We want to add a small electric blade coffee grinder to our breakfast range, for people who grind fresh for one pot at a time. It has to take 30 g of beans, about 90 cm³ loose, and get them to a filter grind in roughly 15 seconds. People judge the grind by eye, so they need to see it while it runs. It's worked with one hand: 20 N at most to run it, and it must survive someone leaning on the control with 50 N. It must be impossible to start with the chamber open, also by poking at it with a standard test finger. Anything that comes off in the hand will get dropped on a tiled floor.

It lives under wall cupboards next to our brushed-metal kettle and toaster, and should look as if it belongs with them. Keep it under 200 mm tall, within a 110 mm square, and under 0.8 kg without the cord, since people lift it and tip the grounds out. It gets wiped, never rinsed. Supply is 120 V, 60 Hz from a two-pin outlet, so there's no earth. Use the cordset we already buy: polarised NEMA 1-15 plug, 1 m of flat twin SPT-2, 7.2 x 3.6 mm. The cord must stow on the grinder and stand the 156 N pull test.

Plan on 300,000 a year. We're a small-appliance maker: we mould plastics and rubber, press thin sheet, and buy in motors and electrical parts. Assembly is by hand on a line, with no gluing, and the toolroom won't accept more than two slides in any mould.

---

**What the brief comes down to**

Three needs pull against each other: a fast blade, a chamber that people open several times a day, and a mains appliance with no earth. The load cases are a 50 N press on the control, a 156 N pull on the cord, a jammed blade, which I take as 0.3 N·m, and a fall onto tiles.

**1. Blade straight on the motor shaft**

A universal motor of 150 W at 24,000 rpm drives a blade of 53.4 mm span. The tips run at 2,513 rad/s x 27 mm = 68 m/s. A 3:1 reduction would leave 23 m/s and a ninth of the energy in each hit, and would add a gear stage. Everything therefore stacks on one axis: cord store, motor, bowl, neck, lid. The 54 mm stator fits a body 85 mm wide and 88 mm deep.

**2. The control belongs to the lid**

A button on the body would need a second link to sense the lid, and either could fail alone. Instead the trigger slides on the lid and leaves with it. Its lower end enters a pocket in the body's front, so the lid seats one way round only. A finger under the trigger passes through a slot in the pocket's floor and pushes a rod, which works a microswitch.

With the lid off, what remains is a slot of 4.9 x 3.9 mm, with the rod's head 2.5 mm down. A test finger is 12 mm thick, and its tip, of 4 mm radius, sinks only 4 - √(4² - 2.45²) = 0.8 mm into the slot, so it cannot reach that head. A thin tool can, so before release the lid must also be made to work a second switch, in series with the first and shut in where no tool can reach it. Still to be worked out is how the lid works it through a closed wall, since a second slot would admit the same tool.

**3. A switch that a heavy hand cannot crush**

The trigger travels 3.5 mm and the rod 3.2 mm, but the switch's plunger has only 1.0 mm. A rigid rod would need exact heights through every piece from trigger to switch. So the rod presses through a moulded leaf of about 3.5 N/mm. It meets the plunger after 0.8 mm, which leaves 3.2 - 0.8 - 1.0 = 1.4 mm for the leaf to bend, at about 4.9 N. The trigger then lands on the pocket's floor, which takes the rest of the press.

Each return spring gives 0.46 N/mm. At full travel the hand feels 4.1 N from the trigger's spring, 4.0 N from the rod's and 4.9 N from the leaf: 13 N.

**4. A shallow steel bowl under a plastic neck**

One steel cup for the whole chamber, 74 mm across and 48 mm deep, needs a blank of about 140 mm, 1.9 times its diameter. That is close to the limit of a single draw. I put 0.5 mm stainless steel only where the blade throws beans: a bowl 14.5 mm deep, drawn once. Its exposed wall stands 1.5 mm higher than the raised blade tip. Above it the housing's neck holds the charge. The neck gives π x 37² x 33.5 = 144 cm³ and the bowl about 40 cm³, so 90 cm³ of beans has room to tumble.

One blade tip is bent down to sweep the floor and the other up to strike the beans above.

**5. Metal outside, insulation inside**

With no earth, bare metal must be kept from live parts by more than one barrier. A structural steel shell 1 mm thick would weigh about 260 g and still need a plastic liner. I make the plastic housing the structure and press a 0.25 mm brushed stainless sleeve over it, at 276 mm x 120 mm x 0.25 mm x 7.9 g/cm³ = about 65 g. The plastic behind it is 1.4 mm thick at the foot and thicker above. The nylon hub insulates the blade from the shaft.

The housing is food-contact ABS without flame retardant, because its neck meets the beans. Base, switch clip and cord clamp, which hold live parts, are flame-retardant ABS, and so is the base cap.

**6. One soft piece seals and steadies**

The motor's foot is screwed to the base. Fixing its top rigidly to the bowl as well would make the two fight over every tolerance. A silicone tray caps the motor's upper bracket instead. Its ring and floor, 5 mm together, are squeezed 0.9 mm (18%) under the bowl. Its collar plugs the bowl's centre hole and rises inside a skirt on the hub. A felt washer under it wipes the shaft.

**7. A clear lid that is also the blade's guard**

Acrylic is clear but brittle in a fall. Copolyester is clear and tough. The lid slides over the 33.5 mm neck, and a step inside it rests on the neck's rim all round, which should keep grounds in without a gasket; a run with fine grounds must show it.

**8. Cord held, wired and stowed in the base**

Wound round the body, the cord would hide the finish. It winds under the base on a hub of 39 mm diameter, in three layers of two turns: 2 x 2π x (21.3 + 24.9 + 28.5) = 0.94 m. About 0.1 m of the 1 m cord lies inside. The base cap that carries the hub snaps in.

Inside, the cord turns up through the deck and under a clamp, whose tooth leaves 2.4 mm for the 3.6 mm cord. Two guard walls rise to 1 mm under the field coils and keep the leads off the commutator. Two forks lead wires past the motor's foot.

**Making at 300,000 a year**

- **Base, base cap, trigger, cord clamp, lid:** injection moulded without slides. Windows opposite the barbs let the cap's mould part straight. The lid's gate sits on a pip in its dome.
- **Housing:** moulded on a long core with two slides for the tube under the brim, the toolroom's limit. It needs draft inside, so its wall thickens upward.
- **Switch clip:** one slide, for its screw holes and the rod's guide.
- **Push rod:** acetal, which slides well and makes a good spring. Its roof lies beside the crank, so the mould needs no slide.
- **Sleeve:** strip notched and curved in a progressive die, closed on rolls, welded at the rear.
- **Bowl:** blanked, drawn, trimmed, pierced, polished.
- **Blade:** 420 stainless steel from a progressive die, hardened, with ground leading edges. The hub is moulded round it.
- **Tray:** compression moulded, parted away from the sealing ring.
- **Felt washer:** cut on a steel-rule die. **Springs:** coiled, one size for both places. These two, the blade's hardening and grinding, the bowl's polishing and the sleeve's weld go beyond moulding and pressing, and still need suppliers.
- **Bought:** motor with thermal cut-out and fuse, 5 A switch, X2 capacitor, cordset, M4 insert, crimp connector, cable tie, screws, wave washers.

**Assembly, without glue**

1. Lead the cord up through the base and screw down the clamp.
2. Screw on the switch clip and snap in the switch.
3. Lower the motor between the guards, with its leads outside them, and screw it from below.
4. Fit the capacitor, crimp the connector, and tie both to a brush holder. Solder the leads to the switch.
5. Stand the rod and its spring in the clip's guides. Add felt washer and tray.
6. Stake the bowl into the housing on four studs and press on the sleeve.
7. Lower this shell over the base. A funnel finds the rod's head. Drive three screws from below.
8. Set the insert in the hub and screw the blade on through the neck, holding the shaft through the base. The cutting load tightens the thread, and a dry nylon patch on the motor's M4 tip keeps it from working loose.
9. Snap on the base cap. Fit spring and trigger to the lid.
10. Test insulation, current and interlock.

**Check against the brief**

| Target | Verdict |
|---|---|
| 30 g, 90 cm³ | met: about 180 cm³ |
| Filter grind in 15 s | to be tested; the motor is ordered for 30 s runs |
| Grind visible | met from above only, as the neck is black: the trigger covers the front 11 mm of its 75 mm mouth; how far dust clouds the clear lid is to be tested |
| Belongs with kettle and toaster | met: brushed stainless sleeve |
| 120 V, no earth | motor and cordset suit the supply; insulation to be tested |
| 20 N to run | met: 13 N at full travel, before friction |
| 50 N press | to be tested; trigger and housing meet on a solid stop |
| No start when open | met for the test finger; missed for a thin tool, which starts the motor when pushed about 4.3 mm down the slot |
| Drop on tiles | to be tested |
| Jammed blade, 0.3 N·m | to be tested, above all the insert's grip in the hub |
| Under 200 mm | met: 180 mm |
| 110 mm square | met: 87 x 91 mm over base rim and trigger |
| Under 0.8 kg | met: about 0.70 kg, of which 391 g is motor |
| Cord stowed | met; the plug stays outside, and the third layer stands up to 1.8 mm past the flange |
| 156 N cord pull | to be tested, new and after warm storage |
| No gluing, two slides | met |

**Weak spots and what stays open**

- The blade coasts after release, so a quick hand can lift the lid before it stops. This need is missed. The run-down time must be measured. Before release the motor must be given a brake that stops the blade before the lid can be lifted clear; whether it works electrically or by friction, and how fast, has to be worked out with the motor's maker and tried. Braking tends to unscrew the blade, hence the patch on its thread: hub and blade have an inertia of about 0.7 kg·mm², so a stop from 2,513 rad/s within 0.1 s pulls at the thread with 0.02 N·m, and the patch is ordered to hold 0.1 N·m. The model still lacks this brake and the lid's second switch.
- Beans also strike the plastic neck, and the joint between bowl and neck can hold some fines. Wear of the neck must be measured over many charges; if plastic gets into the grounds, the steel must reach higher.
- Nothing is watertight, which suits wiping only.
- The small marks on top of the trigger are 0.2 mm undercuts that strip from the mould.
- Radio interference rests on the capacitor and field coils and is unmeasured; that must be done before release. Approval of the housing's plain ABS as an enclosure is still to be confirmed.

design.py (build123d, millimetres) builds the pieces and their assembly, and ends with product, the parts list, where each made piece names the folder of its shop programs. Its other words: bodies: what moves as one, the first standing still; joins: how the copies of a body hold; joints: a tree, each at 0 in the pose drawn; after: joints that move first; holds_by: the pair that keeps a setting, or hand, or load; loose: taken away before the rest moves; stops: copies that meet at the end of a range; followers: pushed along until they touch; springs: their two ends; cables: drawn only; order: each copy with the way it comes from, and how far; show: about six seconds of the product at work; set: formed after fitting; in_place: wound, tied or threaded where it sits; limbs: a latch, tab or flap that bends as part of its piece; yearly: how many are made in a year; spec: the ratings, loads, sizes and flows of such a product. Part 1 of 2:

FILE: design.py
from math import acos, asin, atan2, degrees, hypot, radians, tan

from build123d import *


LOW = (Align.CENTER, Align.CENTER, Align.MIN)
WALL, DRAFT, BARB, SNAP_PLAY = 2, 0.5, 0.6, 0.25  # of the mouldings

# Outline of the body: round behind, flattened in front; four tangent arcs a side (centre, radius, angle)
REAR_R, FLANK_R, CORNER_R, FRONT_R, FRONT = 42.5, 61, 13.5, 63.6, 45.5
FLANK_X, FRONT_Y = REAR_R - FLANK_R, FRONT_R - FRONT
SPAN, TO_FLANK, TO_FRONT = hypot(FLANK_X, FRONT_Y), FLANK_R - CORNER_R, FRONT_R - CORNER_R
FLANK_ANGLE = degrees(acos((SPAN**2 + TO_FLANK**2 - TO_FRONT**2) / (2 * SPAN * TO_FLANK)) - atan2(FRONT_Y, -FLANK_X))
CORNER = Vector(FLANK_X, 0) + Vector(TO_FLANK, 0).rotate(Axis.Z, -FLANK_ANGLE)
FRONT_ANGLE = degrees(asin(CORNER.X / TO_FRONT))
ARCS = [((0, FRONT_Y), FRONT_R, FRONT_ANGLE), (CORNER, CORNER_R, 90 - FRONT_ANGLE - FLANK_ANGLE), ((FLANK_X, 0), FLANK_R, FLANK_ANGLE), ((0, 0), REAR_R, 90)]

# Base
RIM, RIM_OUT = 4.5, 1
FLANGE = 1.5  # of the rim, over the screw heads
DECK, SEAT, SEAT_W, MOTOR_PITCH, WASHER_T = 26, 38, 30, 18, 0.5  # deck and square motor seat
BOSS_TOP, BOSS_D, PILOT, CLEAR = 35, 6, 2.3, 3.3  # for ST2.9 screws
HOOD_W, HOOD_H = 12.5, 12  # arch over the cord at the rear
CORD_D, CORD_BEND, CORD_HOLE_Y = 3.6, 11, 34.5  # one core of the SPT-2 cord, its least radius, and its way through the deck
CLAMP_PITCH, BAR_T, TOOTH, GRIP, CORD_RISE = 16, 2.5, 3.1, 2.4, 12  # cord clamp, which squeezes the cord by a third, and the angle at which the cord climbs through it
CLAMP_WAY = Vector(0, -1, 0).rotate(Axis.X, -CORD_RISE)
CLAMP_Y, CLAMP_Z = CORD_HOLE_Y - CORD_BEND * (1 - CLAMP_WAY.Z), SEAT  # one bend from the hole, and one from the guard
GUARD_TOP = 57  # two walls between the wiring and the commutator, 1 under the field coils
FORK_X, FORK_Y, FORK_Z, FORK_W, FORK_SLOT, FORK_TOP = 25, 4, 43.5, 10, 4, 46.5  # two wire guides, 1.5 under the brush holders
RIB_T, RIB_END, RIB_LUG = 1.5, 37, 2  # four ribs that brace the deck and cradle the motor's foot
CAP_Z, CAP_R, SPOOL_R = 7.5, 28.5, 19.5  # cord spool for three layers of two turns; the cord passes between its flange and the screw columns
ARM_R, ARM_W, ARM_T = 18.3, 6, 1.5  # its four hooks

# Sleeve and housing
SLEEVE_H, BRIM, BRIM_OUT, NECK_R, NECK_H = 119.9, 1, 0.5, 39, 33.5
SLEEVE_T, PLAY, END_PLAY, NOTCH_PLAY, TUBE_WALL = 0.25, 0.15, 0.3, 0.3, 1.4
CRUSH_PITCH, CRUSH_W, CRUSH, LEAD_IN = 23, 1.2, 0.05, 4  # ten ribs that the sleeve is pressed over
POCKET_W, POCKET_H, POCKET_R, POCKET_BACK = 36.4, 17, 7, 39.6
LIP, LIP_OUT = 2, 0.4  # round the pocket
POCKET_LEAD = 1.5  # the top of its back wall slopes up to the neck, and leads the trigger's finger in
SHOULDER = RIM + SLEEVE_H + END_PLAY + BRIM
LEDGE, FLOOR, TUBE_IN, SLEEVE_Z = SHOULDER - WALL, SHOULDER - POCKET_H, SLEEVE_T + PLAY, RIM + END_PLAY
THROAT_R, SPIGOT_H = 33, 0.3  # the ledge beds on the bowl's rounded mouth, flush and behind the line of its wall
STAKES, STAKE_D, STAKE_L, STAKE_HEAD, STAKE_HEAD_H = 4, 2.4, 4.4, 4.8, 1.2  # studs, staked hot over the bowl's rim
COLUMN_IN, FRONT_COLUMN_ANGLE, REAR_COLUMN_ANGLE, PILOT_DEPTH = 3.9, -50, 115, 9.5  # screw columns
FRONT_COLUMN = CORNER + Vector(CORNER_R - COLUMN_IN, 0).rotate(Axis.Z, FRONT_COLUMN_ANGLE)
REAR_COLUMN = Vector(REAR_R - COLUMN_IN, 0).rotate(Axis.Z, REAR_COLUMN_ANGLE)
COLUMNS = [(FRONT_COLUMN.X, FRONT_COLUMN.Y), (-FRONT_COLUMN.X, FRONT_COLUMN.Y), (REAR_COLUMN.X, REAR_COLUMN.Y)]

# Lid; heights from its lower edge
LIFT = 63  # above its seat on the neck's rim
LID_GAP = 0.3  # over the shoulder when seated
LID_H, DOME, CUP_R, PIP_D, PIP_H = 46, 7, 41.9, 5.5, 0.5
BAND_Z, BAND_STEP = NECK_H - LID_GAP, 0.3
WING = [(-41.2, 0), (-39.5, 20), (-34.5, 34.5), (-26.5, 42), (-18, 44.5), (-11, 45.2)]  # sweep of the cheeks, y and z
GUIDE_X, GUIDE_R = 22, 18  # ribs beside the trigger
LID_WALL, LID_DRAFT, BORE_R, STEP = 2.5, 0.75, NECK_R + 0.3, 1.6  # the step lies on the neck's rim all round
RECESS_R, SHELF_Z, SPRING_Y, END_GAP = 41.1, 39, -31, 1.6  # behind the trigger, whose end may rock back 0.8

# Trigger; heights from the lid's lower edge
TRIGGER_W, TRIGGER_T, TRIGGER_Y, FOOT_R = 35, 2.4, -47, 8
BEND_Y, BEND_Z, TRIGGER_END, END_R = -25, 32, -26.5, 7  # where it bends back over the lid, and ends
PANEL_W, PANEL_LOW, PANEL_TOP, PANEL_R, BORDER, RELIEF = 28.5, 0.5, 50.5, 6, 2.2, 0.5
DOT_D, DOT_PITCH, DOT_ROWS, DOT_Z, DOT_ROW_PITCH = 2.4, 4.5, (6, 5, 4), -2.8, 3.9
MARK_Y, MARK_PITCH, MARK_SIZE = -30.5, 6, 4.5
TRAVEL, SLIDE_PLAY, STOP_PLAY = 3.5, 0.25, 0.5  # the pocket's floor stops it before the lid does
TONGUE, TONGUE_Y, TONGUE_Z, TONGUE_H = 1.8, -40, 10, 22
FINGER_W, FINGER_FRONT, FINGER_L, FINGER_GAP, CATCH = 4.2, -43.2, 5.7, 0.3, 0.8  # the finger that works the rod
FINGER_BACK = CATCH - RECESS_R
HANG = POCKET_H + LID_GAP - TRAVEL

# Subminiature microswitch
SWITCH_L = 19.8  # case length
SWITCH_H = 10.2  # case height
SWITCH_T = 6.4  # case thickness
SWITCH_BELOW = 2.9  # mounting holes above the case's foot
SWITCH_PITCH = 9.5  # between the mounting holes
SWITCH_HOLE = 2.35  # mounting hole
SWITCH_PX = -2.5  # plunger from the middle, along x
SWITCH_PD = 2  # plunger diameter
SWITCH_TX = [-8, 0.8, 8]  # terminals along x
SWITCH_TERM_W = 3.2  # terminal width
SWITCH_TERM_L = 6.4  # terminal length
SWITCH_TERM_T = 0.5  # terminal thickness
SWITCH_EYE = 1.6  # hole in the terminal, 0 for none
SWITCH_FREE = 8.9  # actuator's top at rest, above the holes

# Mains plug NEMA 1-15P
PLUG_PITCH = 12.7  # from blade to blade
PLUG_BLADE = 6.35  # width of the live blade
PLUG_NEUTRAL = 7.94  # width of the neutral blade
PLUG_THICK = 1.52  # blade thickness
PLUG_LONG = 16.7  # length of the blades
PLUG_PIN = 0.0  # earth pin's diameter (0 = no earth)
PLUG_PIN_Y = 0.0  # earth pin below the blades
PLUG_PIN_LONG = 0.0  # length of the earth pin
PLUG_W = 23  # body's width
PLUG_D = 14  # body's depth
PLUG_OFF = 0.0  # body's middle below the blades
PLUG_BODY = 20  # length of the body
PLUG_RELIEF = 15  # length of the ribbed bend relief
PLUG_CW = 7.2  # cord's width
PLUG_CD = 3.6  # cord's thickness

# Springs, push rod and switch clip
SPRING_D, SPRING_WIRE, SPRING_COILS, SPRING_FITTED, SPRING_FREE = 5.5, 0.45, 6, 10.5, 16
ROD_W, ROD_T, HEAD_Y, ROD_Y, STEM_X, STEM_Z = 3.8, 2.4, -41.4, -33.8, -11.5, 30.5
STEM_CHAMFER = 0.5  # leaves the stem 4.05 over its corners, in the spring's bore of 4.6
ROD_TRAVEL = TRAVEL - FINGER_GAP
HEAD_SUNK = FINGER_L - ROD_TRAVEL  # below the pocket's floor
SLOT_W, SLOT_FRONT, SLOT_H, FUNNEL_H, FUNNEL, GUIDE_W = 4.9, -43.6, 8.5, 3, 1.2, 9  # the head's slot, and the funnel under it
ROD_STOP = FLOOR - SLOT_H - FUNNEL_H
SWITCH_X, SWITCH_Z, PLUNGER_TRAVEL = 6, 60, 1  # the plunger snaps after 0.5
SWITCH_ON_CLIP = Location(Plane((SWITCH_X, -SWITCH_T / 2, SWITCH_Z), x_dir=(-1, 0, 0), z_dir=(0, 1, 0)))  # plunger upward
LEAF_W, LEAF_ROOT, LEAF_TIP, NIB_W, NIB_H, NIB_GAP = 5.5, 1.9, 1.1, 4.5, 3, 0.8  # the rod's leaf, about 3.5 N/mm at its nib: the switch closes after 1.8 of the rod's 3.2
HEEL_W, HEEL_T, GUSSET = 6, 2.5, 1.5  # the block at its root, on which the spring bears
PLUNGER_X, LEAF_X, LEAF_Z = SWITCH_X - SWITCH_PX, STEM_X + HEEL_W / 2, SWITCH_Z + SWITCH_FREE + NIB_GAP + NIB_H
ROD_SPRING_Z = LEAF_Z - SPRING_FITTED
ROOF_T, ROOF_PITCH, ROOF_IN, ROOF_BACK, ROOF_END = 2.2, 30, 4.2, -28.5, 17.5  # the rod's roof over the switch: depth, fall, eave inside the outline, rear and right edges
EAVE_Y, EAVE_Z, KNEE = ROOF_IN - FRONT, LEAF_Z + 3, ROD_STOP - ROD_T
RIDGE_Z = EAVE_Z + (ROOF_BACK - EAVE_Y) * tan(radians(ROOF_PITCH))
CLIP_PITCH, EAR_Y, EYE_W, EYE_T = 30, 8, 7, 3
HOOK_X, HOOK_FROM, HOOK_TO = SWITCH_L / 2 + 0.15, -1, 4  # from the middle of the switch's holes

# Bowl, blade, hub, tray and motor
BOWL_T, BOWL_H, BOWL_R, BOWL_WALL_R, BOWL_FLOOR_R, BOWL_CORNER = 0.5, 14.5, 36.5, 32.3, 30, 5
BOWL_HOLE, BOWL_RISE, NOTCH_D = 11, 1.5, 9
BOWL_Z = LEDGE - BOWL_H
BLADE_T, BLADE_ROOT, BLADE_TIP, BLADE_WIDE_X = 0.8, 11, 7, 8
BLADE_BEND_X, BLADE_BEND_R, TIP_UP, TIP_DOWN = 17, 4, 35, -22
TIPS = [(1, TIP_UP, 8), (-1, TIP_DOWN, 8.9)]  # side, angle, and the straight lengths that balance the arms
BLADE_HOLES = [(0, 8), (-6.7, 2), (6.7, 2), (-13, 3), (13, 3)]  # place and diameter: for the insert, to key the hub, in the arms
BEVEL, EDGE_LAND = 25, 0.15
HUB_Z, HUB_D, HUB_FOOT, HUB_DOME_R, HUB_H, BLADE_Z = BOWL_Z + 5, 18, 4, 6, 10, 1.6
SKIRT_H, SKIRT_T = 1.5, 1.6  # of the hub, round the tray's collar
INSERT_D, INSERT_L, INSERT_GRIP = 5, 6, 0.08
TRAY_L, TRAY_W, TRAY_H, TRAY_WALL, TRAY_FLOOR, TRAY_HOLE = 36.3, 27.7, 4.1, 1, 2, 6.9
RING_D, RING_H, SQUEEZE = 20, 3, 0.9  # ring and floor are squeezed by 18%
COLLAR_GRIP, COLLAR_GAP, COLLAR_BORE = 0.25, 0.6, 8.5  # the tray's collar: tight in the bowl's hole, clear under the hub, and 1 clear of the shaft when squeezed
FELT_D, FELT_T, FELT_HOLE, FELT_SEAT = 13.7, 2, 5.8, 1.7
TRAY_Z = BOWL_Z + SQUEEZE - RING_H - TRAY_FLOOR
BRACKET_L, BRACKET_W = 30, 25  # the motor's foot
STATOR_L, STATOR_W, STACK_Z, STACK_H, ROTOR_D, SHAFT_D, BRUSH_Z = 54, 46, 28, 21, 25, 6, 15
MOTOR_H, SHAFT_TOP = TRAY_Z - SEAT, HUB_Z - SEAT  # the motor is ordered to these lengths

# X2 film capacitor across the motor's leads
X2_L, X2_H, X2_T, X2_PITCH, X2_LEAD = 13, 11, 5, 10, 1.6

# Screws into and through the base
CLAMP_SCREWS = [(side * CLAMP_PITCH / 2, CLAMP_Y) for side in (-1, 1)]
CLIP_SCREWS = [(side * CLIP_PITCH / 2, ROD_Y + EAR_Y) for side in (-1, 1)]
MOTOR_SCREWS = [(0, side * MOTOR_PITCH / 2) for side in (-1, 1)]
SADDLE = CLAMP_Z - TOOTH - GRIP


def outline(grow=0):
    """Plan of the body, grown all round."""
    with BuildSketch() as plan:
        with BuildLine():
            start = -90
            for centre, radius, angle in ARCS:
                CenterArc(centre, radius + grow, start, angle)
                start += angle
            mirror(about=Plane.YZ)
        make_face()
    return plan.sketch


def patch(width, y0, y1, radius=0):
    """A rectangle across x = 0, from y0 to y1."""
    face = Face.make_rect(width, y1 - y0, Plane((0, (y0 + y1) / 2, 0)))
    return face.fillet_2d(radius, face.vertices()) if radius else face


def drafted(shape, z0, z1, angle=DRAFT, rounded=0):
    """A prism of this shape at z0 that narrows on its way to z1, where its edge may be rounded."""
    with BuildPart() as prism:
        with BuildSketch():
            add(shape)
        extrude(amount=abs(z1 - z0), taper=angle)
        if rounded:
            fillet(prism.edges().group_by(Axis.Z)[-1], rounded)
    return (prism.part if z1 > z0 else prism.part.mirror(Plane.XY)).moved(Location((0, 0, z0)))


def drafted_y(width, z0, z1, y0, y1, x=0):
    """A bar of this width from z0 to z1 at y0, that narrows on its way to y1."""
    return drafted(Face.make_rect(width, z1 - z0), -y0, -y1, 0.6).moved(Location((x, 0, (z0 + z1) / 2), (90, 0, 0)))


def block(x0, x1, y0, y1, z0, z1):
    return Solid.make_box(x1 - x0, y1 - y0, z1 - z0, Plane((x0, y0, z0)))


def turned(*points):
    """A solid of revolution about z through points (r, z)."""
    with BuildPart() as solid:
        with BuildSketch(Plane.XZ):
            Polygon(*points, align=None)
        revolve(axis=Axis.Z)
    return solid.part


def lean(height, angle=DRAFT):
    return height * tan(radians(angle))


def columns(radius, z0):
    """The three screw columns, which run out to the wall and widen upward from this radius at the rim."""
    with BuildSketch() as plan:
        for x, y in COLUMNS:
            SlotCenterPoint((x, y * 1.2), (x, y), 2 * (radius + lean(SHOULDER - RIM)))
    return drafted(plan.sketch, SHOULDER, z0)


def arch(inset=0, end=REAR_R + 3):
    """The hood over the cord, or what lies this far inside it."""
    half, top = HOOD_W / 2 - inset, HOOD_H - inset
    with BuildPart() as hood:
        with BuildSketch(Plane.XZ.offset(-end)) as section:
            Polygon((-half, 0), (half, 0), (half - 0.4, top), (0.4 - half, top), align=None)
            fillet(section.vertices().group_by(Axis.Y)[-1], half - 1.5)
        extrude(amount=end - REAR_R + 3 * WALL)
    return hood.part


def pocket_wall(back=POCKET_BACK):
    """All that lies behind the pocket's round back wall."""
    lead_in = (back + lean(POCKET_LEAD), SHOULDER - POCKET_LEAD), (back - POCKET_BACK + NECK_R, SHOULDER)
    return turned((0, ROD_STOP), (back + lean(SHOULDER - ROD_STOP), ROD_STOP), *lead_in, (0, SHOULDER))


def pocket(grow=0, back=POCKET_BACK):
    """The trigger's pocket, grown by this much, out from a round back wall."""
    half, low = POCKET_W / 2 + grow, FLOOR - grow
    flare = lean(SHOULDER - low, 1)
    with BuildPart() as room:
        with BuildSketch(Plane.XZ.offset(25)) as section:
            Polygon((-half, low), (half, low), (half + flare, SHOULDER), (-half - flare, SHOULDER), align=None)
            fillet(section.vertices().group_by(Axis.Y)[0], POCKET_R + grow)
        extrude(amount=45)
        add(pocket_wall(back), mode=Mode.SUBTRACT)
    return room.part


def base_form(inset=0):
    """Rim, skirt, deck and motor seat as one solid, or what lies this far inside them."""
    with BuildPart() as form:
        add(drafted(outline(-TUBE_IN - TUBE_WALL - 0.2 - inset), 0, DECK - inset, 1, 2.8 - inset))
        add(columns(BOSS_D / 2 + 0.4 + inset, 0), mode=Mode.SUBTRACT)
        add(drafted(outline(RIM_OUT - 0.9 * inset), 0, RIM - inset * FLANGE / WALL, 1, 0.8 - 0.2 * inset))
        add(drafted(patch(SEAT_W - 2 * inset, inset - SEAT_W / 2, SEAT_W / 2 - inset, 3 - inset), DECK - WALL - 1, SEAT - inset, 1, 2.3 - inset))
        add(arch(inset) & drafted(outline(RIM_OUT - 0.2 - inset / 2), 0, HOOD_H + 1, 1))
    return form.part


def make_base():
    with BuildPart() as base:
        add(base_form())
        with BuildPart(mode=Mode.PRIVATE) as ribs:
            with BuildSketch(Plane.XY.offset(DECK)), PolarLocations(0, 2, 45, 180):
                Rectangle(2 * RIB_END + 2, RIB_T)
            extrude(amount=SEAT + RIB_LUG - DECK, taper=DRAFT)
            add(turned((0, DECK), (RIB_END, DECK), (RIB_END - 0.1, DECK + 2), (SEAT_W / 2 + 6, SEAT + RIB_LUG), (0, SEAT + RIB_LUG)), mode=Mode.INTERSECT)
            with Locations((0, 0, SEAT)):
                Box(BRACKET_L, BRACKET_W + 2 * PLAY, RIB_LUG, align=LOW, mode=Mode.SUBTRACT)
        add(ribs.part)
        with BuildPart(mode=Mode.PRIVATE) as fork:  # it leads a wire past the motor's bracket; the brush holder shuts its slot
            add(drafted(patch(FORK_W, -WALL / 2, WALL / 2), DECK, FORK_TOP, rounded=0.5))
            with BuildSketch(Plane.XZ), Locations((0, FORK_TOP)):
                SlotCenterToCenter(2 * (FORK_TOP - FORK_Z), FORK_SLOT, rotation=90)
            extrude(amount=WALL, both=True, mode=Mode.SUBTRACT)
        guard = drafted(patch(BRACKET_L, BRACKET_W / 2 + PLAY, BRACKET_W / 2 + PLAY + WALL, 0.9), DECK, GUARD_TOP, rounded=0.5)
        with PolarLocations(0, 2):  # the guards close the motor's open rear and front
            add([guard, Pos(FORK_X, FORK_Y) * fork.part])
        add([base_form(WALL), arch(WALL)], mode=Mode.SUBTRACT)
        with BuildSketch(Plane.XY.offset(DECK)):  # saddle under the cord
            with Locations((0, CLAMP_Y)):
                Rectangle(CLAMP_PITCH - 4, 1.8)
        extrude(amount=SADDLE - DECK, taper=1)
        for screws, top in ((CLAMP_SCREWS, CLAMP_Z), (CLIP_SCREWS, BOSS_TOP)):
            with Locations(Plane.XY.offset(DECK)), Locations(*screws):
                Cone(BOSS_D / 2 + 0.15, BOSS_D / 2, top - DECK, align=LOW)
                Cone(PILOT / 2 - 0.11, PILOT / 2, top - DECK, align=LOW, mode=Mode.SUBTRACT)
        with BuildSketch(Plane.XY.offset(DECK)):
            with Locations((0, CORD_HOLE_Y)):
                SlotOverall(2 * CORD_D + 1.5, CORD_D + 1.2)
            with PolarLocations(ARM_R + 0.05 - 1.25, 4):  # windows for the cap's hooks
                Rectangle(2.5, ARM_W + 0.1)
        extrude(amount=-WALL, mode=Mode.SUBTRACT)
        with BuildSketch(Plane.XY.offset(SEAT)):
            Circle(SHAFT_D / 2 + 1)  # way to the shaft's end, to hold it
            with Locations(*MOTOR_SCREWS):
                Circle(3.4 / 2)
        extrude(amount=-WALL, mode=Mode.SUBTRACT)
        with BuildSketch(Plane.XY.offset(RIM)):
            with Locations(*COLUMNS):
                Circle(CLEAR / 2)
        extrude(amount=-WALL, mode=Mode.SUBTRACT)
    return base.part


def barb_window():
    """The way up to a barb of the cap, through its flange."""
    with BuildPart() as window:
        with BuildSketch(Plane.XZ):
            Polygon((ARM_R - 0.2, CAP_Z), (ARM_R + 2.4, CAP_Z), (ARM_R + BARB, DECK), (ARM_R, DECK), align=None)
        extrude(amount=ARM_W, both=True)
        add(drafted(Face.make_rect(3 * ARM_R, ARM_W), CAP_Z, DECK + 3), mode=Mode.INTERSECT)
    return window.part


def make_base_cap():
    """Flange and hub of the cord spool"""
    top, inner, end = CAP_Z + WALL, ARM_R - ARM_T, DECK - WALL - SNAP_PLAY
    with BuildPart() as cap:
        with BuildSketch(Plane.XY.offset(CAP_Z)):
            add(outline().scale(CAP_R / REAR_R))
        extrude(amount=WALL)
        fillet(cap.edges().filter_by(GeomType.CIRCLE), 0.8)
        add(turned((SPOOL_R - 1.6, top), (SPOOL_R, top), (SPOOL_R - 0.15, end), (SPOOL_R - 1.45, end)))
        with PolarLocations(0, 2, angular_range=180):  # gaps in the hub, in which the hooks stand clear of the cord
            add(drafted(Face.make_rect(3 * SPOOL_R, ARM_W + 4.2), DECK, top), mode=Mode.SUBTRACT)
        with BuildPart(mode=Mode.PRIVATE) as hook:
            with BuildSketch(Plane.XZ):
                Polygon((inner - 0.3, top), (ARM_R + BARB, top), (ARM_R + BARB, DECK + 0.5), (ARM_R - 0.3, DECK + 2.5), (inner + 0.1, DECK + 2.5), align=None)
            extrude(amount=ARM_W, both=True)
            add(drafted(Face.make_rect(3 * ARM_R, ARM_W), CAP_Z, DECK + 3), mode=Mode.INTERSECT)
        with PolarLocations(0, 4):
            add(hook.part)
            add(barb_window(), mode=Mode.SUBTRACT)
    return cap.part

def make_cord_clamp():
    """A bar whose tooth squeezes the cord on the saddle"""
    with BuildPart() as clamp:
        with BuildSketch():
            SlotCenterToCenter(CLAMP_PITCH, BOSS_D + 1.5)
        extrude(amount=BAR_T, taper=2)
        with BuildSketch():  # its tip is as wide as the saddle
            Rectangle(2 * (CORD_D + 0.8), WALL)
        extrude(amount=-TOOTH, taper=3.5)
        with GridLocations(CLAMP_PITCH, 0, 2, 1):
            Hole(CLEAR / 2)
    return clamp.part

def housing_room(inset=0):
    """The room in the housing below its shoulder, reaching this far into the walls."""
    wall = WALL - inset
    with BuildPart() as room:
        add(drafted(outline(inset - TUBE_IN - TUBE_WALL), RIM, LEDGE + inset, rounded=0.6))
        add(pocket(LIP - inset, POCKET_BACK - wall), mode=Mode.SUBTRACT)
        guide = patch(GUIDE_W - 2 * inset, -50, wall - POCKET_BACK - 0.2)  # round the rod's head
        add(drafted(guide, FLOOR - 1, ROD_STOP + inset), mode=Mode.SUBTRACT)
    return room.part


def column_grooves(grow=0):
    """Grooves that core the columns out from under the sleeve"""
    low = RIM + PILOT_DEPTH + WALL - grow
    with BuildPart() as grooves:
        for x, y in COLUMNS:
            out = 1 if y > 0 else -1
            with BuildSketch(Plane((x, y - out * (0.8 + grow), (low + LEDGE) / 2), x_dir=(1, 0, 0), z_dir=(0, out, 0))):
                Rectangle(2.8 + 2 * grow, LEDGE - low)
            extrude(amount=12, taper=-1)
    return grooves.part


def lofted(*sections):
    """A solid through level sections, each a face and its height."""
    return Solid.make_loft([face.outer_wire().moved(Location((0, 0, z))) for face, z in sections], ruled=True)


def rod_slot():
    """The slot in the pocket's floor, flush with its back wall. It narrows to the rod's head without a ledge for finger or grounds"""
    waist = patch(ROD_W + 2 * SLIDE_PLAY, HEAD_Y - ROD_T / 2 - SLIDE_PLAY, 1 - POCKET_BACK)
    return lofted((patch(SLOT_W, SLOT_FRONT, 1 - POCKET_BACK), FLOOR), (waist, FLOOR - SLOT_H)) - pocket_wall()


def rod_funnel():
    """It finds the rod's head as the housing is lowered"""
    wide, front, back = ROD_W + 2 * SLIDE_PLAY, HEAD_Y - ROD_T / 2 - SLIDE_PLAY, HEAD_Y + ROD_T / 2 + SLIDE_PLAY
    return lofted((patch(wide, front, back), FLOOR - SLOT_H), (patch(wide + 2 * FUNNEL, front - 0.1, back + FUNNEL), ROD_STOP))


def make_housing(staked=True):
    top, bore, spigot, stud = SHOULDER + NECK_H, NECK_R - WALL, LEDGE - SPIGOT_H, STAKE_D / 2
    with BuildPart() as housing:
        with BuildSketch(Plane.XY.offset(RIM)):
            add(outline(-TUBE_IN))
        extrude(amount=SHOULDER - RIM)
        chamfer(housing.edges().group_by(Axis.Z)[0], 0.4)
        with BuildPart(mode=Mode.PRIVATE) as crush_ribs:
            with BuildSketch(Plane.XY.offset(RIM + LEAD_IN)) as crest:
                add(outline(CRUSH - SLEEVE_T))
            extrude(amount=SHOULDER - BRIM - RIM - LEAD_IN)
            extrude(crest.sketch, -LEAD_IN / 2, taper=8)
            with BuildSketch():
                Rectangle(3 * REAR_R, CRUSH_W)
                with GridLocations(CRUSH_PITCH, 0, 4, 1):
                    Rectangle(CRUSH_W, 3 * FRONT)
            extrude(amount=SHOULDER, mode=Mode.INTERSECT)
        add(crush_ribs.part)
        with BuildSketch(Plane.XY.offset(SHOULDER)):  # brim over the sleeve's edge
            add(outline(BRIM_OUT))
        extrude(amount=-BRIM)
        add(pocket(LIP) & drafted(outline(LIP_OUT), FLOOR - 2 * LIP, SHOULDER))
        add(housing_room() - columns(BOSS_D / 2, RIM), mode=Mode.SUBTRACT)
        add(turned((0, SHOULDER), (NECK_R, SHOULDER), (NECK_R - lean(NECK_H), top), (0, top)))
        add(turned((0, spigot), (BOWL_R, spigot), (BOWL_R, SHOULDER), (0, SHOULDER)) - Pos(Z=BOWL_Z) * bowl_below(BOWL_T))
        add(turned((0, spigot), (THROAT_R, spigot), (THROAT_R + 0.2, LEDGE + 0.8), (bore, SHOULDER + 1), (bore + lean(NECK_H), top), (0, top)), mode=Mode.SUBTRACT)
        fillet(housing.edges().group_by(Axis.Z)[-1], 0.3)
        with Locations((0, 0, LEDGE)), PolarLocations(BOWL_R, STAKES, 45):
            if staked:
                head = -BOWL_T - STAKE_HEAD_H
                add(turned((0, 0), (stud, 0), (stud, -BOWL_T), (STAKE_HEAD / 2, -BOWL_T), (STAKE_HEAD / 2 - 0.7, head), (0, head)))
            else:
                add(turned((0, 0), (stud, 0), (stud - 0.1, -STAKE_L), (0, -STAKE_L)))
        add([pocket(), rod_slot(), rod_funnel(), column_grooves(), arch(-NOTCH_PLAY)], mode=Mode.SUBTRACT)
        with Locations(Plane.XY.offset(RIM)), Locations(*COLUMNS):
            Cone(PILOT / 2, PILOT / 2 - 0.08, PILOT_DEPTH, align=LOW, mode=Mode.SUBTRACT)
    return housing.part


def make_sleeve():
    with BuildPart() as sleeve:
        with BuildSketch(Plane.XY.offset(SLEEVE_Z)):
            add(outline())
            add(outline(-SLEEVE_T), mode=Mode.SUBTRACT)
        extrude(amount=SLEEVE_H)
        add([pocket(LIP + NOTCH_PLAY), arch(-NOTCH_PLAY)], mode=Mode.SUBTRACT)
    return sleeve.part


def cheeks(back=0, down=0):
    """All that lies under the sweep of the lid's cheeks."""
    with BuildPart() as under:
        with BuildSketch(Plane.YZ):
            with BuildLine():
                sweep = Spline(*[(y + back, z - down) for y, z in WING])
                Polyline(sweep @ 1, (WING[-1][0] + back + 0.2, BAND_Z), (50, BAND_Z), (50, -5), (WING[0][0] + back, -5), sweep @ 0)
            make_face()
        extrude(amount=50, both=True)
    return under.part


def lid_room(inset=0):
    """The room in the lid, reaching this far into the walls."""
    bore, step, rim = BORE_R + inset, BAND_Z + inset, LID_H - LID_WALL + inset + 1
    half = TRIGGER_W / 2 + SLIDE_PLAY + LID_WALL - inset
    with BuildPart() as room:
        with BuildSketch(Plane.XZ) as section:
            with BuildLine():
                narrow = bore - lean(BAND_Z) - STEP
                Polyline((0, rim + DOME - 1), (0, 0), (bore, 0), (narrow + STEP, step), (narrow, step), (narrow - 0.15, rim))
                TangentArc((0, rim + DOME - 1), (narrow - 0.15, rim), tangent=(1, 0))
            make_face()
            fillet(section.vertices().sort_by(Axis.Y)[-2], 1.5)
        revolve(axis=Axis.Z)
        middle = Face.make_rect(2 * (half + TONGUE + 0.3), 120)
        collar = turned((0, step), (BORE_R + 0.4 - inset, step), (BORE_R + 0.6 - inset, LID_H), (0, LID_H))  # carries the step past the cheeks
        collar += drafted(Face.make_rect(100, 2 * (22 - inset)), LID_H, step, 1)
        add((drafted(outline(inset - 3.3), 0, LID_H) & cheeks(LID_WALL - inset, 1.8 - inset)) - drafted(middle, LID_H, 0) - collar)  # hollow cheeks
        shelf = patch(2 * half + 0.8, -65, TRIGGER_END + END_GAP + 0.4 + LID_WALL - inset, END_R + LID_WALL - inset)
        add(drafted(shelf, LID_H + DOME, SHELF_Z - LID_WALL + inset, 1), mode=Mode.SUBTRACT)
    return room.part


def make_lid():
    top, rim, half = LID_H + DOME, CUP_R - lean(LID_H, LID_DRAFT), TRIGGER_W / 2 + SLIDE_PLAY
    groove_z = TONGUE_Z - TRAVEL - STOP_PLAY
    with BuildPart() as lid:
        with BuildSketch(Plane.XZ) as section:  # round cup with a domed top
            with BuildLine():
                Polyline((0, top), (0, 0), (CUP_R, 0), (rim, LID_H))
                TangentArc((0, top), (rim, LID_H), tangent=(1, 0))
            make_face()
            fillet(section.vertices().sort_by(Axis.Y)[-2], 0.8)
            Polygon((0, top - 1), (PIP_D / 2 + 0.2, top - 1), (PIP_D / 2, top + PIP_H), (0, top + PIP_H), align=None)  # pip at the gate
        revolve(axis=Axis.Z)
        with BuildPart(mode=Mode.PRIVATE) as guides:  # a rib each side of the trigger
            with BuildSketch(Plane.YZ):
                with Locations((BEND_Y, BEND_Z - 1)):
                    Circle(GUIDE_R)
                    Rectangle(2 * GUIDE_R, BEND_Z, align=(Align.CENTER, Align.MAX))
                with Locations((BEND_Y, LID_H - 0.7)):
                    Rectangle(50, 20, align=(Align.CENTER, Align.MIN), mode=Mode.SUBTRACT)
            extrude(amount=25, both=True)
            add(drafted(Face.make_rect(2 * GUIDE_X, 120), 0, LID_H, LID_DRAFT), mode=Mode.INTERSECT)
        wall = drafted(outline(), 0, BAND_Z, LID_DRAFT) + drafted(outline(-lean(BAND_Z, LID_DRAFT) - BAND_STEP), BAND_Z, LID_H, LID_DRAFT)
        add(wall & (cheeks() + guides.part))
        with BuildPart(mode=Mode.PRIVATE) as recess:  # with a groove for each of the trigger's tongues
            add(drafted(patch(2 * (half + lean(top)), -65, BEND_Y), top, 0))
            wide, front = 2 * (half + TONGUE + lean(top - groove_z)), TONGUE_Y - SLIDE_PLAY - lean(top - TONGUE_Z)
            add(drafted(patch(wide, front, BEND_Y), top, groove_z))
            add(turned((0, 0), (RECESS_R, 0), (RECESS_R - lean(top), top), (0, top)), mode=Mode.SUBTRACT)
            add(drafted(patch(2 * (half + lean(top)), -65, TRIGGER_END + END_GAP, END_R), top, SHELF_Z))
        add([recess.part, lid_room()], mode=Mode.SUBTRACT)
        with Locations((0, SPRING_Y, SHELF_Z)):  # pin for the spring; it props the trigger under a hard press
            Cone(2.1, 1.8, SPRING_FITTED - TRAVEL - STOP_PLAY, align=LOW)
    return lid.part


def trigger_skin(depth=0):
    """All that lies behind the trigger's crowned face, from this depth on."""
    with BuildPart() as skin:
        with BuildSketch(Plane.XY.offset(BEND_Z)) as section:
            with Locations((0, TRIGGER_Y + FRONT_R)):
                Circle(FRONT_R - depth)
            with Locations((0, BEND_Y)):
                Rectangle(TRIGGER_W + 9, 30, align=(Align.CENTER, Align.MAX), mode=Mode.INTERSECT)
        extrude(amount=-BEND_Z - HANG - FINGER_L - 1)
        revolve(section.sketch.face(), Axis((0, BEND_Y, BEND_Z), (-1, 0, 0)), 90)
    return skin.part


def facing(width, z0, z1, radius):
    """A prism along y with round corners."""
    with BuildPart() as prism:
        with BuildSketch(Plane.XZ):
            with Locations((0, (z0 + z1) / 2)):
                RectangleRounded(width, z1 - z0, radius)
        extrude(amount=60)
    return prism.part


def trigger_side(y):
    return TRIGGER_W / 2 + lean(y - TRIGGER_Y, 0.6), y


def trigger_plan():
    """The trigger seen from above, with its round rear corners."""
    front, back = trigger_side(TRIGGER_Y - 1), trigger_side(TRIGGER_END)
    with BuildPart() as plan:
        with BuildSketch(Plane.XY.offset(-POCKET_H)) as section:
            Polygon(front, back, (-back[0], back[1]), (-front[0], front[1]), align=None)
            fillet(section.vertices().group_by(Axis.Y)[-1], END_R)
        extrude(amount=80)
    return plan.part & facing(TRIGGER_W + 0.5, -HANG, 70, FOOT_R)


def make_trigger():
    half, seat, tip = TRIGGER_W / 2, SHELF_Z + SPRING_FITTED, -HANG - FINGER_L
    with BuildPart() as trigger:
        add(trigger_skin() - trigger_skin(TRIGGER_T))
        add(trigger_plan(), mode=Mode.INTERSECT)
        with BuildPart(mode=Mode.PRIVATE) as relief:  # grip dots, and the border of the panel
            with BuildSketch(Plane.XZ):
                for row, count in enumerate(DOT_ROWS):
                    with Locations((0, DOT_Z - row * DOT_ROW_PITCH)), GridLocations(DOT_PITCH, 0, count, 1):
                        Circle(DOT_D / 2)
            extrude(amount=60)
            add(facing(PANEL_W, PANEL_LOW, PANEL_TOP, PANEL_R))
            add(trigger_skin(-RELIEF) - trigger_skin(1), mode=Mode.INTERSECT)
        with BuildPart(mode=Mode.PRIVATE) as marks:  # two ribs and a ring where the finger presses
            with BuildSketch(Plane.XY.offset(LID_H)):
                with Locations((-MARK_PITCH, MARK_Y), (0, MARK_Y)):
                    SlotOverall(MARK_SIZE, 1, rotation=90)
                with Locations((MARK_PITCH, MARK_Y)):
                    Circle(MARK_SIZE / 2)
                    Circle(MARK_SIZE / 2 - 1, mode=Mode.SUBTRACT)
            extrude(amount=12)
            add(trigger_skin(-0.2) - trigger_skin(0.5), mode=Mode.INTERSECT)
        add([relief.part, marks.part])
        panel = facing(PANEL_W - 2 * BORDER, PANEL_LOW + BORDER, PANEL_TOP - 0.7 * BORDER, PANEL_R - BORDER)
        add(panel - trigger_skin(RELIEF), mode=Mode.SUBTRACT)
        with BuildPart(mode=Mode.PRIVATE) as tongues:  # they run in the lid's grooves
            with BuildSketch(Plane.XY.offset(TONGUE_Z)):
                Polygon((half - 1.8, TRIGGER_Y), trigger_side(TRIGGER_Y), trigger_side(TONGUE_Y), (half + TONGUE, TONGUE_Y), (half + TONGUE, -35), (half - 1.5, -35), align=None)
                mirror(about=Plane.YZ)
            extrude(amount=TONGUE_H)
            add(drafted(Face(Wire.make_circle(RECESS_R + SLIDE_PLAY)), TRAVEL, LID_H), mode=Mode.SUBTRACT)
            add(drafted_y(60, TONGUE_Z, TONGUE_Z + TONGUE_H, TRIGGER_Y, -30), mode=Mode.INTERSECT)
        with BuildPart(mode=Mode.PRIVATE) as finger:  # its top catches under the lid's edge, its tip leads into the slot
            with BuildSketch(Plane.YZ):
                Polygon((TRIGGER_Y, 0.06), (FINGER_BACK, 0), (FINGER_BACK, tip + 1), (FINGER_BACK - 0.3, tip), (FINGER_FRONT + 1.1, tip),
                        (FINGER_FRONT + 0.5, tip + 1), (FINGER_FRONT, -HANG), (TRIGGER_Y, -HANG), align=None)
            extrude(amount=FINGER_W, both=True)
            with BuildSketch(Plane.XZ.offset(-TRIGGER_Y)):
                Polygon((0, 1), (0, tip - 1), (FINGER_W / 2 - 1.3, tip - 1), (FINGER_W / 2 - 0.1, tip + 1.5), (FINGER_W / 2, -HANG), (FINGER_W / 2, 1), align=None)
                mirror(about=Plane.YZ)
            extrude(amount=-8, taper=0.6, mode=Mode.INTERSECT)
            add(drafted_y(1.6, 2.5 - HANG, 1, FINGER_BACK, TRIGGER_Y), mode=Mode.SUBTRACT)  # two ribs behind the face
        spring_seat = drafted_y(SPRING_D + 3.5, seat - 1.6, 60, -42, SPRING_Y + 3) - drafted_y(SPRING_D + 0.5, 0, seat + 0.03, SPRING_Y + 3, SPRING_Y - 3)
        add([part & trigger_skin(TRIGGER_T - 0.5) for part in (tongues.part, finger.part, spring_seat)])
    return trigger.part


def beside_crank():
    """The room to the right of the rod's crank, as far as its roof reaches."""
    with BuildPart() as room:
        with BuildSketch(Plane.XZ):
            Polygon((LEAF_X, LEAF_Z + HEEL_T), (ROOF_END, LEAF_Z + HEEL_T), (ROOF_END, KNEE), (GUIDE_W / 2, KNEE), align=None)
        extrude(amount=2 * FRONT)
    return room.part


def rod_roof():
    """It covers leaf and switch, and sheds what comes down the slot forward, over an eave in front of the clip"""
    with BuildPart() as roof:
        with BuildSketch(Plane.YZ):
            Polygon((EAVE_Y, EAVE_Z), (ROOF_BACK, RIDGE_Z), (ROOF_BACK, RIDGE_Z + ROOF_T), (EAVE_Y, EAVE_Z + ROOF_T), align=None)
        extrude(amount=REAR_R, both=True)
        add(beside_crank() & drafted(outline(-ROOF_IN), LEAF_Z, KNEE), mode=Mode.INTERSECT)
    return roof.part


def make_push_rod():
    """Head, stop, crank, roof and flat stem. A leaf presses the plunger squarely, and bends for what is left of the stroke"""
    nib, top = PLUNGER_X - NIB_W / 2, LEAF_Z + LEAF_ROOT
    with BuildPart() as rod:
        with BuildSketch(Plane.XZ.offset(-HEAD_Y)), Locations((0, ROD_STOP)):
            Rectangle(ROD_W, FLOOR - HEAD_SUNK - ROD_STOP, align=(Align.CENTER, Align.MIN))
            Rectangle(GUIDE_W, ROD_T, align=(Align.CENTER, Align.MAX))
        with BuildSketch(Plane.XZ.offset(-ROD_Y)), Locations((STEM_X, LEAF_Z)):
            Rectangle(ROD_W, LEAF_Z - STEM_Z, align=(Align.CENTER, Align.MAX))
        extrude(amount=ROD_T / 2, both=True)
        chamfer(rod.edges().filter_by(Axis.Z).group_by(Axis.Z)[0], STEM_CHAMFER)
        chamfer(rod.edges().group_by(Axis.Z)[0] + rod.edges().group_by(Axis.Z)[-1], 0.4)
        with BuildSketch(Plane.XZ.offset(-ROD_Y)):
            with Locations((STEM_X, LEAF_Z)):
                Rectangle(HEEL_W, HEEL_T, align=(Align.CENTER, Align.MIN))
            Polygon((LEAF_X, LEAF_Z), (nib, top - LEAF_TIP), (nib, LEAF_Z - NIB_H), (nib + NIB_W, LEAF_Z - NIB_H), (nib + NIB_W, top), (LEAF_X + GUSSET, top), (LEAF_X, LEAF_Z + HEEL_T), align=None)
        extrude(amount=LEAF_W / 2, both=True)
        add(lofted((Pos(STEM_X, ROD_Y) * Face.make_rect(HEEL_W, ROD_T + 0.6), LEAF_Z + HEEL_T), (Pos(0, HEAD_Y) * Face.make_rect(GUIDE_W, ROD_T), KNEE)))
        add(rod_roof())
    return rod.part


def make_spring():
    with BuildPart() as spring:
        Cylinder(SPRING_D / 2, SPRING_FITTED, align=LOW)
        Cylinder(SPRING_D / 2 - SPRING_WIRE, SPRING_FITTED, align=LOW, mode=Mode.SUBTRACT)
    return spring.part


def hook_windows():
    """The ways to the clip's barbs, through its plate."""
    window = drafted(patch(1.5, HOOK_FROM, HOOK_TO), -WALL, SWITCH_T + SNAP_PLAY, 0.6)
    return [SWITCH_ON_CLIP * Pos(side * (HOOK_X - 0.7), 0) * window for side in (-1, 1)]


def clip_holes(z0=BOSS_TOP):
    """For the clip's screws, and the flat way through both guides that keys the rod's stem."""
    screws = [Solid.make_cylinder(CLEAR / 2, BOSS_TOP + BAR_T - z0, Plane((x, y - ROD_Y, z0))) for x, y in CLIP_SCREWS]
    x, y = (ROD_W + SLIDE_PLAY) / 2, (ROD_T + SLIDE_PLAY) / 2
    return [*screws, block(STEM_X - x, STEM_X + x, -y, y, z0, ROD_SPRING_Z)]


def make_switch_clip():
    """Plate with two ears, two pins, two hooks and two guides for the rod"""
    face, foot, ear = -SWITCH_T / 2, CLIP_PITCH / 2 + 3.6, BOSS_TOP + BAR_T
    with BuildPart() as clip:
        with BuildSketch(Plane.XZ.offset(-face)), Locations((0, BOSS_TOP)):
            Rectangle(2 * foot, SWITCH_Z + SWITCH_H - SWITCH_BELOW - BOSS_TOP, align=(Align.CENTER, Align.MIN))
        extrude(amount=WALL, taper=1)
        add(drafted_y(CLIP_PITCH, BOSS_TOP, ear, face, EAR_Y - 4))  # sill between the ears: the lower guide
        add(drafted_y(EYE_W + 0.6, ROD_SPRING_Z - EYE_T, ROD_SPRING_Z, face, -face, STEM_X))  # upper guide and spring seat
        for x, _ in CLIP_SCREWS:
            add(drafted_y(EYE_W, BOSS_TOP, ear, face, EAR_Y + EYE_W / 2, x))
        add(clip_holes(), mode=Mode.SUBTRACT)
        with BuildPart(mode=Mode.PRIVATE) as hooks:
            with BuildSketch(Plane.XZ):
                Polygon((HOOK_X - 0.6, 0), (HOOK_X + 1.2, 0), (HOOK_X + 1, SWITCH_T + 2), (HOOK_X + 0.2, SWITCH_T + 2), (HOOK_X - 0.6, SWITCH_T + 0.6), align=None)
                mirror(about=Plane.YZ)
            extrude(amount=SWITCH_H, both=True)
            add(drafted(patch(3 * HOOK_X, HOOK_FROM, HOOK_TO), -WALL, SWITCH_T + 3, 0.6), mode=Mode.INTERSECT)
            with GridLocations(SWITCH_PITCH, 0, 2, 1):
                Cone(SWITCH_HOLE / 2 - 0.05, SWITCH_HOLE / 2 - 0.1, 5, align=LOW)
        add(SWITCH_ON_CLIP * hooks.part)
        add(hook_windows(), mode=Mode.SUBTRACT)
    return clip.part


def bowl_line(lift=0):
    """The bowl's section along its underside, or this far above it, from the axis to beyond the rim."""
    corners = [(0, BOWL_RISE), (BOWL_HOLE / 2 + 1.5, BOWL_RISE), (RING_D / 2 - 1, 0), (BOWL_FLOOR_R, 0), (BOWL_WALL_R + BOWL_T, BOWL_H - BOWL_T), (BOWL_R + 20, BOWL_H - BOWL_T)]
    with BuildLine() as line:
        Polyline(*corners)
        for corner, radius in zip(corners[1:], (2, 2.5, BOWL_CORNER, 1.5)):
            fillet(line.vertices().sort_by_distance(corner)[0], radius)
        if lift:
            offset(amount=lift, side=Side.LEFT, closed=False)
    return line.line

def bowl_below(lift=0):
    """All that lies under the bowl's underside, or under a face this far above it."""
    section = bowl_line(lift)
    ends = section.vertices().sort_by(Axis.X)
    with BuildPart() as below:
        with BuildSketch(Plane.XZ):
            with BuildLine():
                add(section)
                Polyline(ends[0], (0, -15), (ends[-1].X, -15), ends[-1])
            make_face()
        revolve(axis=Axis.Z)
    return below.part

def make_bowl():
    with BuildPart() as bowl:
        with BuildSketch():
            Circle(BOWL_R)
            Circle(BOWL_HOLE / 2, mode=Mode.SUBTRACT)
            with PolarLocations(BOWL_R, STAKES, 45):  # rim notches for the housing's studs
                Circle(STAKE_D / 2 + 0.1, mode=Mode.SUBTRACT)
            with Locations(REAR_COLUMN):
                Circle(NOTCH_D / 2, mode=Mode.SUBTRACT)
        extrude(amount=BOWL_H + 1)
        add(bowl_below(BOWL_T) - bowl_below(), mode=Mode.INTERSECT)
    return bowl.part


def blade_edges():
    """The leading edges: from, to (the metal lies to the left), and how that part of the blade lies."""
    for side, angle, length in TIPS:
        knee, root = Vector(side * BLADE_BEND_X, side * BLADE_TIP / 2, EDGE_LAND), Vector(side * BLADE_WIDE_X, side * BLADE_ROOT / 2, EDGE_LAND)
        yield knee + (root - knee) * 0.1, knee + (root - knee) * 0.8, Location()
        centre = Location(blade_pivot(side, angle).position)
        yield knee + Vector(side * (length + 1), 0), knee, centre * Rotation(0, -side * angle, 0) * centre.inverse()


def blade_pivot(side, angle):
    return Axis((side * BLADE_BEND_X, 0, BLADE_T + BLADE_BEND_R if angle > 0 else -BLADE_BEND_R), (0, -side * angle, 0))


def make_blade():
    """One tip up, one down, leading edges ground"""
    with BuildPart() as blade:
        with BuildSketch():
            Polygon((-BLADE_BEND_X, -BLADE_TIP / 2), (-BLADE_WIDE_X, -BLADE_ROOT / 2), (BLADE_WIDE_X, -BLADE_ROOT / 2), (BLADE_BEND_X, -BLADE_TIP / 2),
                    (BLADE_BEND_X, BLADE_TIP / 2), (BLADE_WIDE_X, BLADE_ROOT / 2), (-BLADE_WIDE_X, BLADE_ROOT / 2), (-BLADE_BEND_X, BLADE_TIP / 2), align=None)
            for x, d in BLADE_HOLES:
                with Locations((x, 0)):
                    Circle(d / 2, mode=Mode.SUBTRACT)
        extrude(amount=BLADE_T)
        for side, angle, length in TIPS:
            end = blade.faces().filter_by(Plane.YZ).sort_by_distance((side * BLADE_BEND_X, 0, 0))[0]
            pivot = blade_pivot(side, angle)
            revolve(end, pivot, abs(angle))
            extrude(end.rotate(pivot, abs(angle)), length)
        for start, stop, lie in blade_edges():
            with BuildSketch(Plane(lie * Plane(start, x_dir=(0, 0, 1), z_dir=stop - start).location)):
                Polygon((-lean(1, BEVEL), 1), (BLADE_T, 1), (BLADE_T, -BLADE_T / lean(1, BEVEL)), align=None)
            extrude(amount=(stop - start).length, mode=Mode.SUBTRACT)
    return blade.part


def make_hub():
    """Moulded round the blade, with a seat for the insert and a skirt that flings grounds off the tray's collar"""
    seat, corners = (INSERT_D - INSERT_GRIP) / 2, [(HUB_D / 2, HUB_FOOT), (HUB_DOME_R + 0.3, HUB_FOOT + 0.4), (HUB_DOME_R, HUB_H)]
    skirt = [(HUB_D / 2 - SKIRT_T - 0.2, 0), (HUB_D / 2 - SKIRT_T, -SKIRT_H), (HUB_D / 2, -SKIRT_H)]
    with BuildPart() as hub:
        with BuildSketch(Plane.XZ) as section:
            Polygon((seat, 0), *skirt, *corners, (0, HUB_H), (0, INSERT_L + 1.5), (seat - 0.4, INSERT_L + 1), (seat - 0.3, INSERT_L), (seat, INSERT_L), align=None)
            for corner, radius in zip(corners, (1.2, 0.8, 4.5)):
                fillet(section.vertices().sort_by_distance(corner)[0], radius)
        revolve(axis=Axis.Z)
        add(make_blade().moved(Location((0, 0, BLADE_Z))), mode=Mode.SUBTRACT)
    return hub.part


def make_tray():
    """Soft cap on the motor. Its ring bears under the bowl; its collar plugs the bowl's hole, and bends to it without touching the shaft"""
    with BuildPart() as tray:
        with BuildSketch(Plane.XY.offset(TRAY_FLOOR)):
            RectangleRounded(TRAY_L, TRAY_W, 1.3)
        extrude(amount=-TRAY_H)
        with BuildSketch():
            RectangleRounded(TRAY_L - 2 * TRAY_WALL, TRAY_W - 2 * TRAY_WALL, 0.5)
        extrude(amount=-TRAY_H, mode=Mode.SUBTRACT)
        r = RING_D / 2
        add(turned((r - 0.9, TRAY_FLOOR), (r + 0.9, TRAY_FLOOR), (r + 0.5, TRAY_FLOOR + RING_H), (r - 0.5, TRAY_FLOOR + RING_H)))
        plug, top = BOWL_HOLE / 2 + COLLAR_GRIP, HUB_Z - COLLAR_GAP - TRAY_Z
        add(turned((r - 1.8, TRAY_FLOOR), (r - 2.2, TRAY_FLOOR + 1.2), (plug, TRAY_FLOOR + 2.2), (plug, top - 1.2), (plug - 1, top),
                   (COLLAR_BORE / 2, top), (COLLAR_BORE / 2, TRAY_FLOOR + 1.2), (TRAY_HOLE / 2, TRAY_FLOOR)))
        Hole(TRAY_HOLE / 2)
        Cylinder(FELT_D / 2, FELT_SEAT, align=LOW, mode=Mode.SUBTRACT)
    return tray.part


def make_felt_washer():
    """Wipes the shaft above the motor's top bush"""
    with BuildPart() as washer:
        Cylinder(FELT_D / 2, FELT_T, align=LOW)
        Hole(FELT_HOLE / 2)
    return washer.part


# Bought parts


def make_motor_frame():
    """Two stamped brackets with their bushes, and the two long screws through the stack."""
    top, plate = STACK_Z + STACK_H, TRAY_W - 2 * TRAY_WALL
    with BuildPart() as frame:
        Box(BRACKET_L, BRACKET_W, 1.2, align=LOW)
        with BuildSketch(Plane.XY.offset(MOTOR_H)):
            RectangleRounded(TRAY_L - 2 * TRAY_WALL, plate, 1)
        extrude(amount=-1.5)
        with BuildPart(mode=Mode.PRIVATE) as side:
            add([block(13.8, 15, -8, 8, 0, STACK_Z), block(13.8, 27, -5, 5, STACK_Z - 1.2, STACK_Z)])
            add([block(13.8, 15, -6, 6, top, MOTOR_H), block(13.8, 27, -5, 5, top, top + 1.2)])
            add(block(13, 16, -4, 4, BRUSH_Z - 4, BRUSH_Z + 4), mode=Mode.SUBTRACT)
            with Locations((23, 0, STACK_Z - 3)):
                Cylinder(1.5, STACK_H + 5, align=LOW)
            with Locations((23, 0, top + 1.2)):
                Cylinder(2.8, 2.2, align=LOW)
        with PolarLocations(0, 2):
            add(side.part)
        with Locations((0, 0, 0), (0, 0, MOTOR_H - 7)):
            Cylinder(6, 7, align=LOW)
        with Locations(*MOTOR_SCREWS):
            Cylinder(2.5, 4, align=LOW)
            Hole(1.5, 4.5)
        Hole(SHAFT_D / 2 + 0.03)
    return frame.part


def make_motor_stator():
    with BuildPart() as stator:
        with BuildSketch(Plane.XY.offset(STACK_Z)):
            RectangleRounded(STATOR_L, STATOR_W, 17)
            Circle(ROTOR_D / 2 + 0.5, mode=Mode.SUBTRACT)
            with GridLocations(46, 0, 2, 1):
                Circle(1.5, mode=Mode.SUBTRACT)
        extrude(amount=STACK_H)
        add(make_motor_coils(), mode=Mode.SUBTRACT)
    return stator.part


def make_motor_coils():
    with BuildPart() as coils:
        with BuildSketch(Plane.XY.offset(STACK_Z - 8)):
            Circle(20.5)
            Circle(14.5, mode=Mode.SUBTRACT)
            Rectangle(STATOR_L, 18, mode=Mode.SUBTRACT)
        extrude(amount=STACK_H + 16)
        fillet(coils.edges().group_by(Axis.Z)[0] + coils.edges().group_by(Axis.Z)[-1], 1.5)
        add(block(-8, 8, -STATOR_W, STATOR_W, STACK_Z, STACK_Z + STACK_H), mode=Mode.SUBTRACT)
    return coils.part


def make_motor_brushes():
    with BuildPart() as holders:
        with PolarLocations(0, 2):
            add([block(7.8, 15, -4, 4, BRUSH_Z - 4, BRUSH_Z + 4), block(15, 26, -5, 5, BRUSH_Z - 5, BRUSH_Z + 5)])
    return holders.part


def make_motor_rotor():
    with BuildPart() as rotor:
        Cylinder(SHAFT_D / 2, SHAFT_TOP, align=LOW)
        steps = [(9, 7.1, MOTOR_H - 7.1), (15, BRUSH_Z - 5, BRUSH_Z + 5), (21, STACK_Z - 6, STACK_Z + STACK_H + 6), (ROTOR_D, STACK_Z, STACK_Z + STACK_H), (4, SHAFT_TOP, SHAFT_TOP + INSERT_L)]
        for d, z0, z1 in steps:  # spindle, commutator, winding, core, M4 tip
            with Locations((0, 0, z0)):
                Cylinder(d / 2, z1 - z0, align=LOW)
        with Locations((0, 0, STACK_Z)), PolarLocations(ROTOR_D / 2, 10):
            Box(3, 1.6, STACK_H, align=LOW, mode=Mode.SUBTRACT)
        Box(SHAFT_D, 1, 3, mode=Mode.SUBTRACT)  # slot to hold it by
    return rotor.part


def make_switch_case():
    top = SWITCH_H - SWITCH_BELOW
    with BuildPart() as case:
        with Locations((0, top - SWITCH_H / 2, SWITCH_T / 2)):
            Box(SWITCH_L, SWITCH_H, SWITCH_T)
        chamfer(case.edges().filter_by(Axis.Z), 0.4)
        with Locations((-SWITCH_PITCH / 2, 0, SWITCH_T / 2), (SWITCH_PITCH / 2, 0, SWITCH_T / 2)):
            Cylinder(SWITCH_HOLE / 2, SWITCH_T, mode=Mode.SUBTRACT)
        with Locations(Location((SWITCH_PX, top - 1, SWITCH_T / 2), (90, 0, 0))):
            Cylinder(SWITCH_PD / 2 + 0.05, 2.4, mode=Mode.SUBTRACT)  # the plunger's guide
        with BuildSketch(Plane.XY.offset(SWITCH_T - 1.2)):
            with Locations((0, top - SWITCH_H / 2)):
                Rectangle(SWITCH_L, SWITCH_H)
                Rectangle(SWITCH_L - 0.4, SWITCH_H - 0.4, mode=Mode.SUBTRACT)
        extrude(amount=0.15, mode=Mode.SUBTRACT)  # joint of case and cover
    return case.part


def make_switch_plunger():
    foot = SWITCH_H - SWITCH_BELOW - 1.2
    with BuildPart() as plunger:
        with Locations(Location((SWITCH_PX, (SWITCH_FREE + foot) / 2, SWITCH_T / 2), (90, 0, 0))):
            Cylinder(SWITCH_PD / 2, SWITCH_FREE - foot)
        fillet(plunger.edges().group_by(Axis.Y)[-1], SWITCH_PD / 5)
    return plunger.part
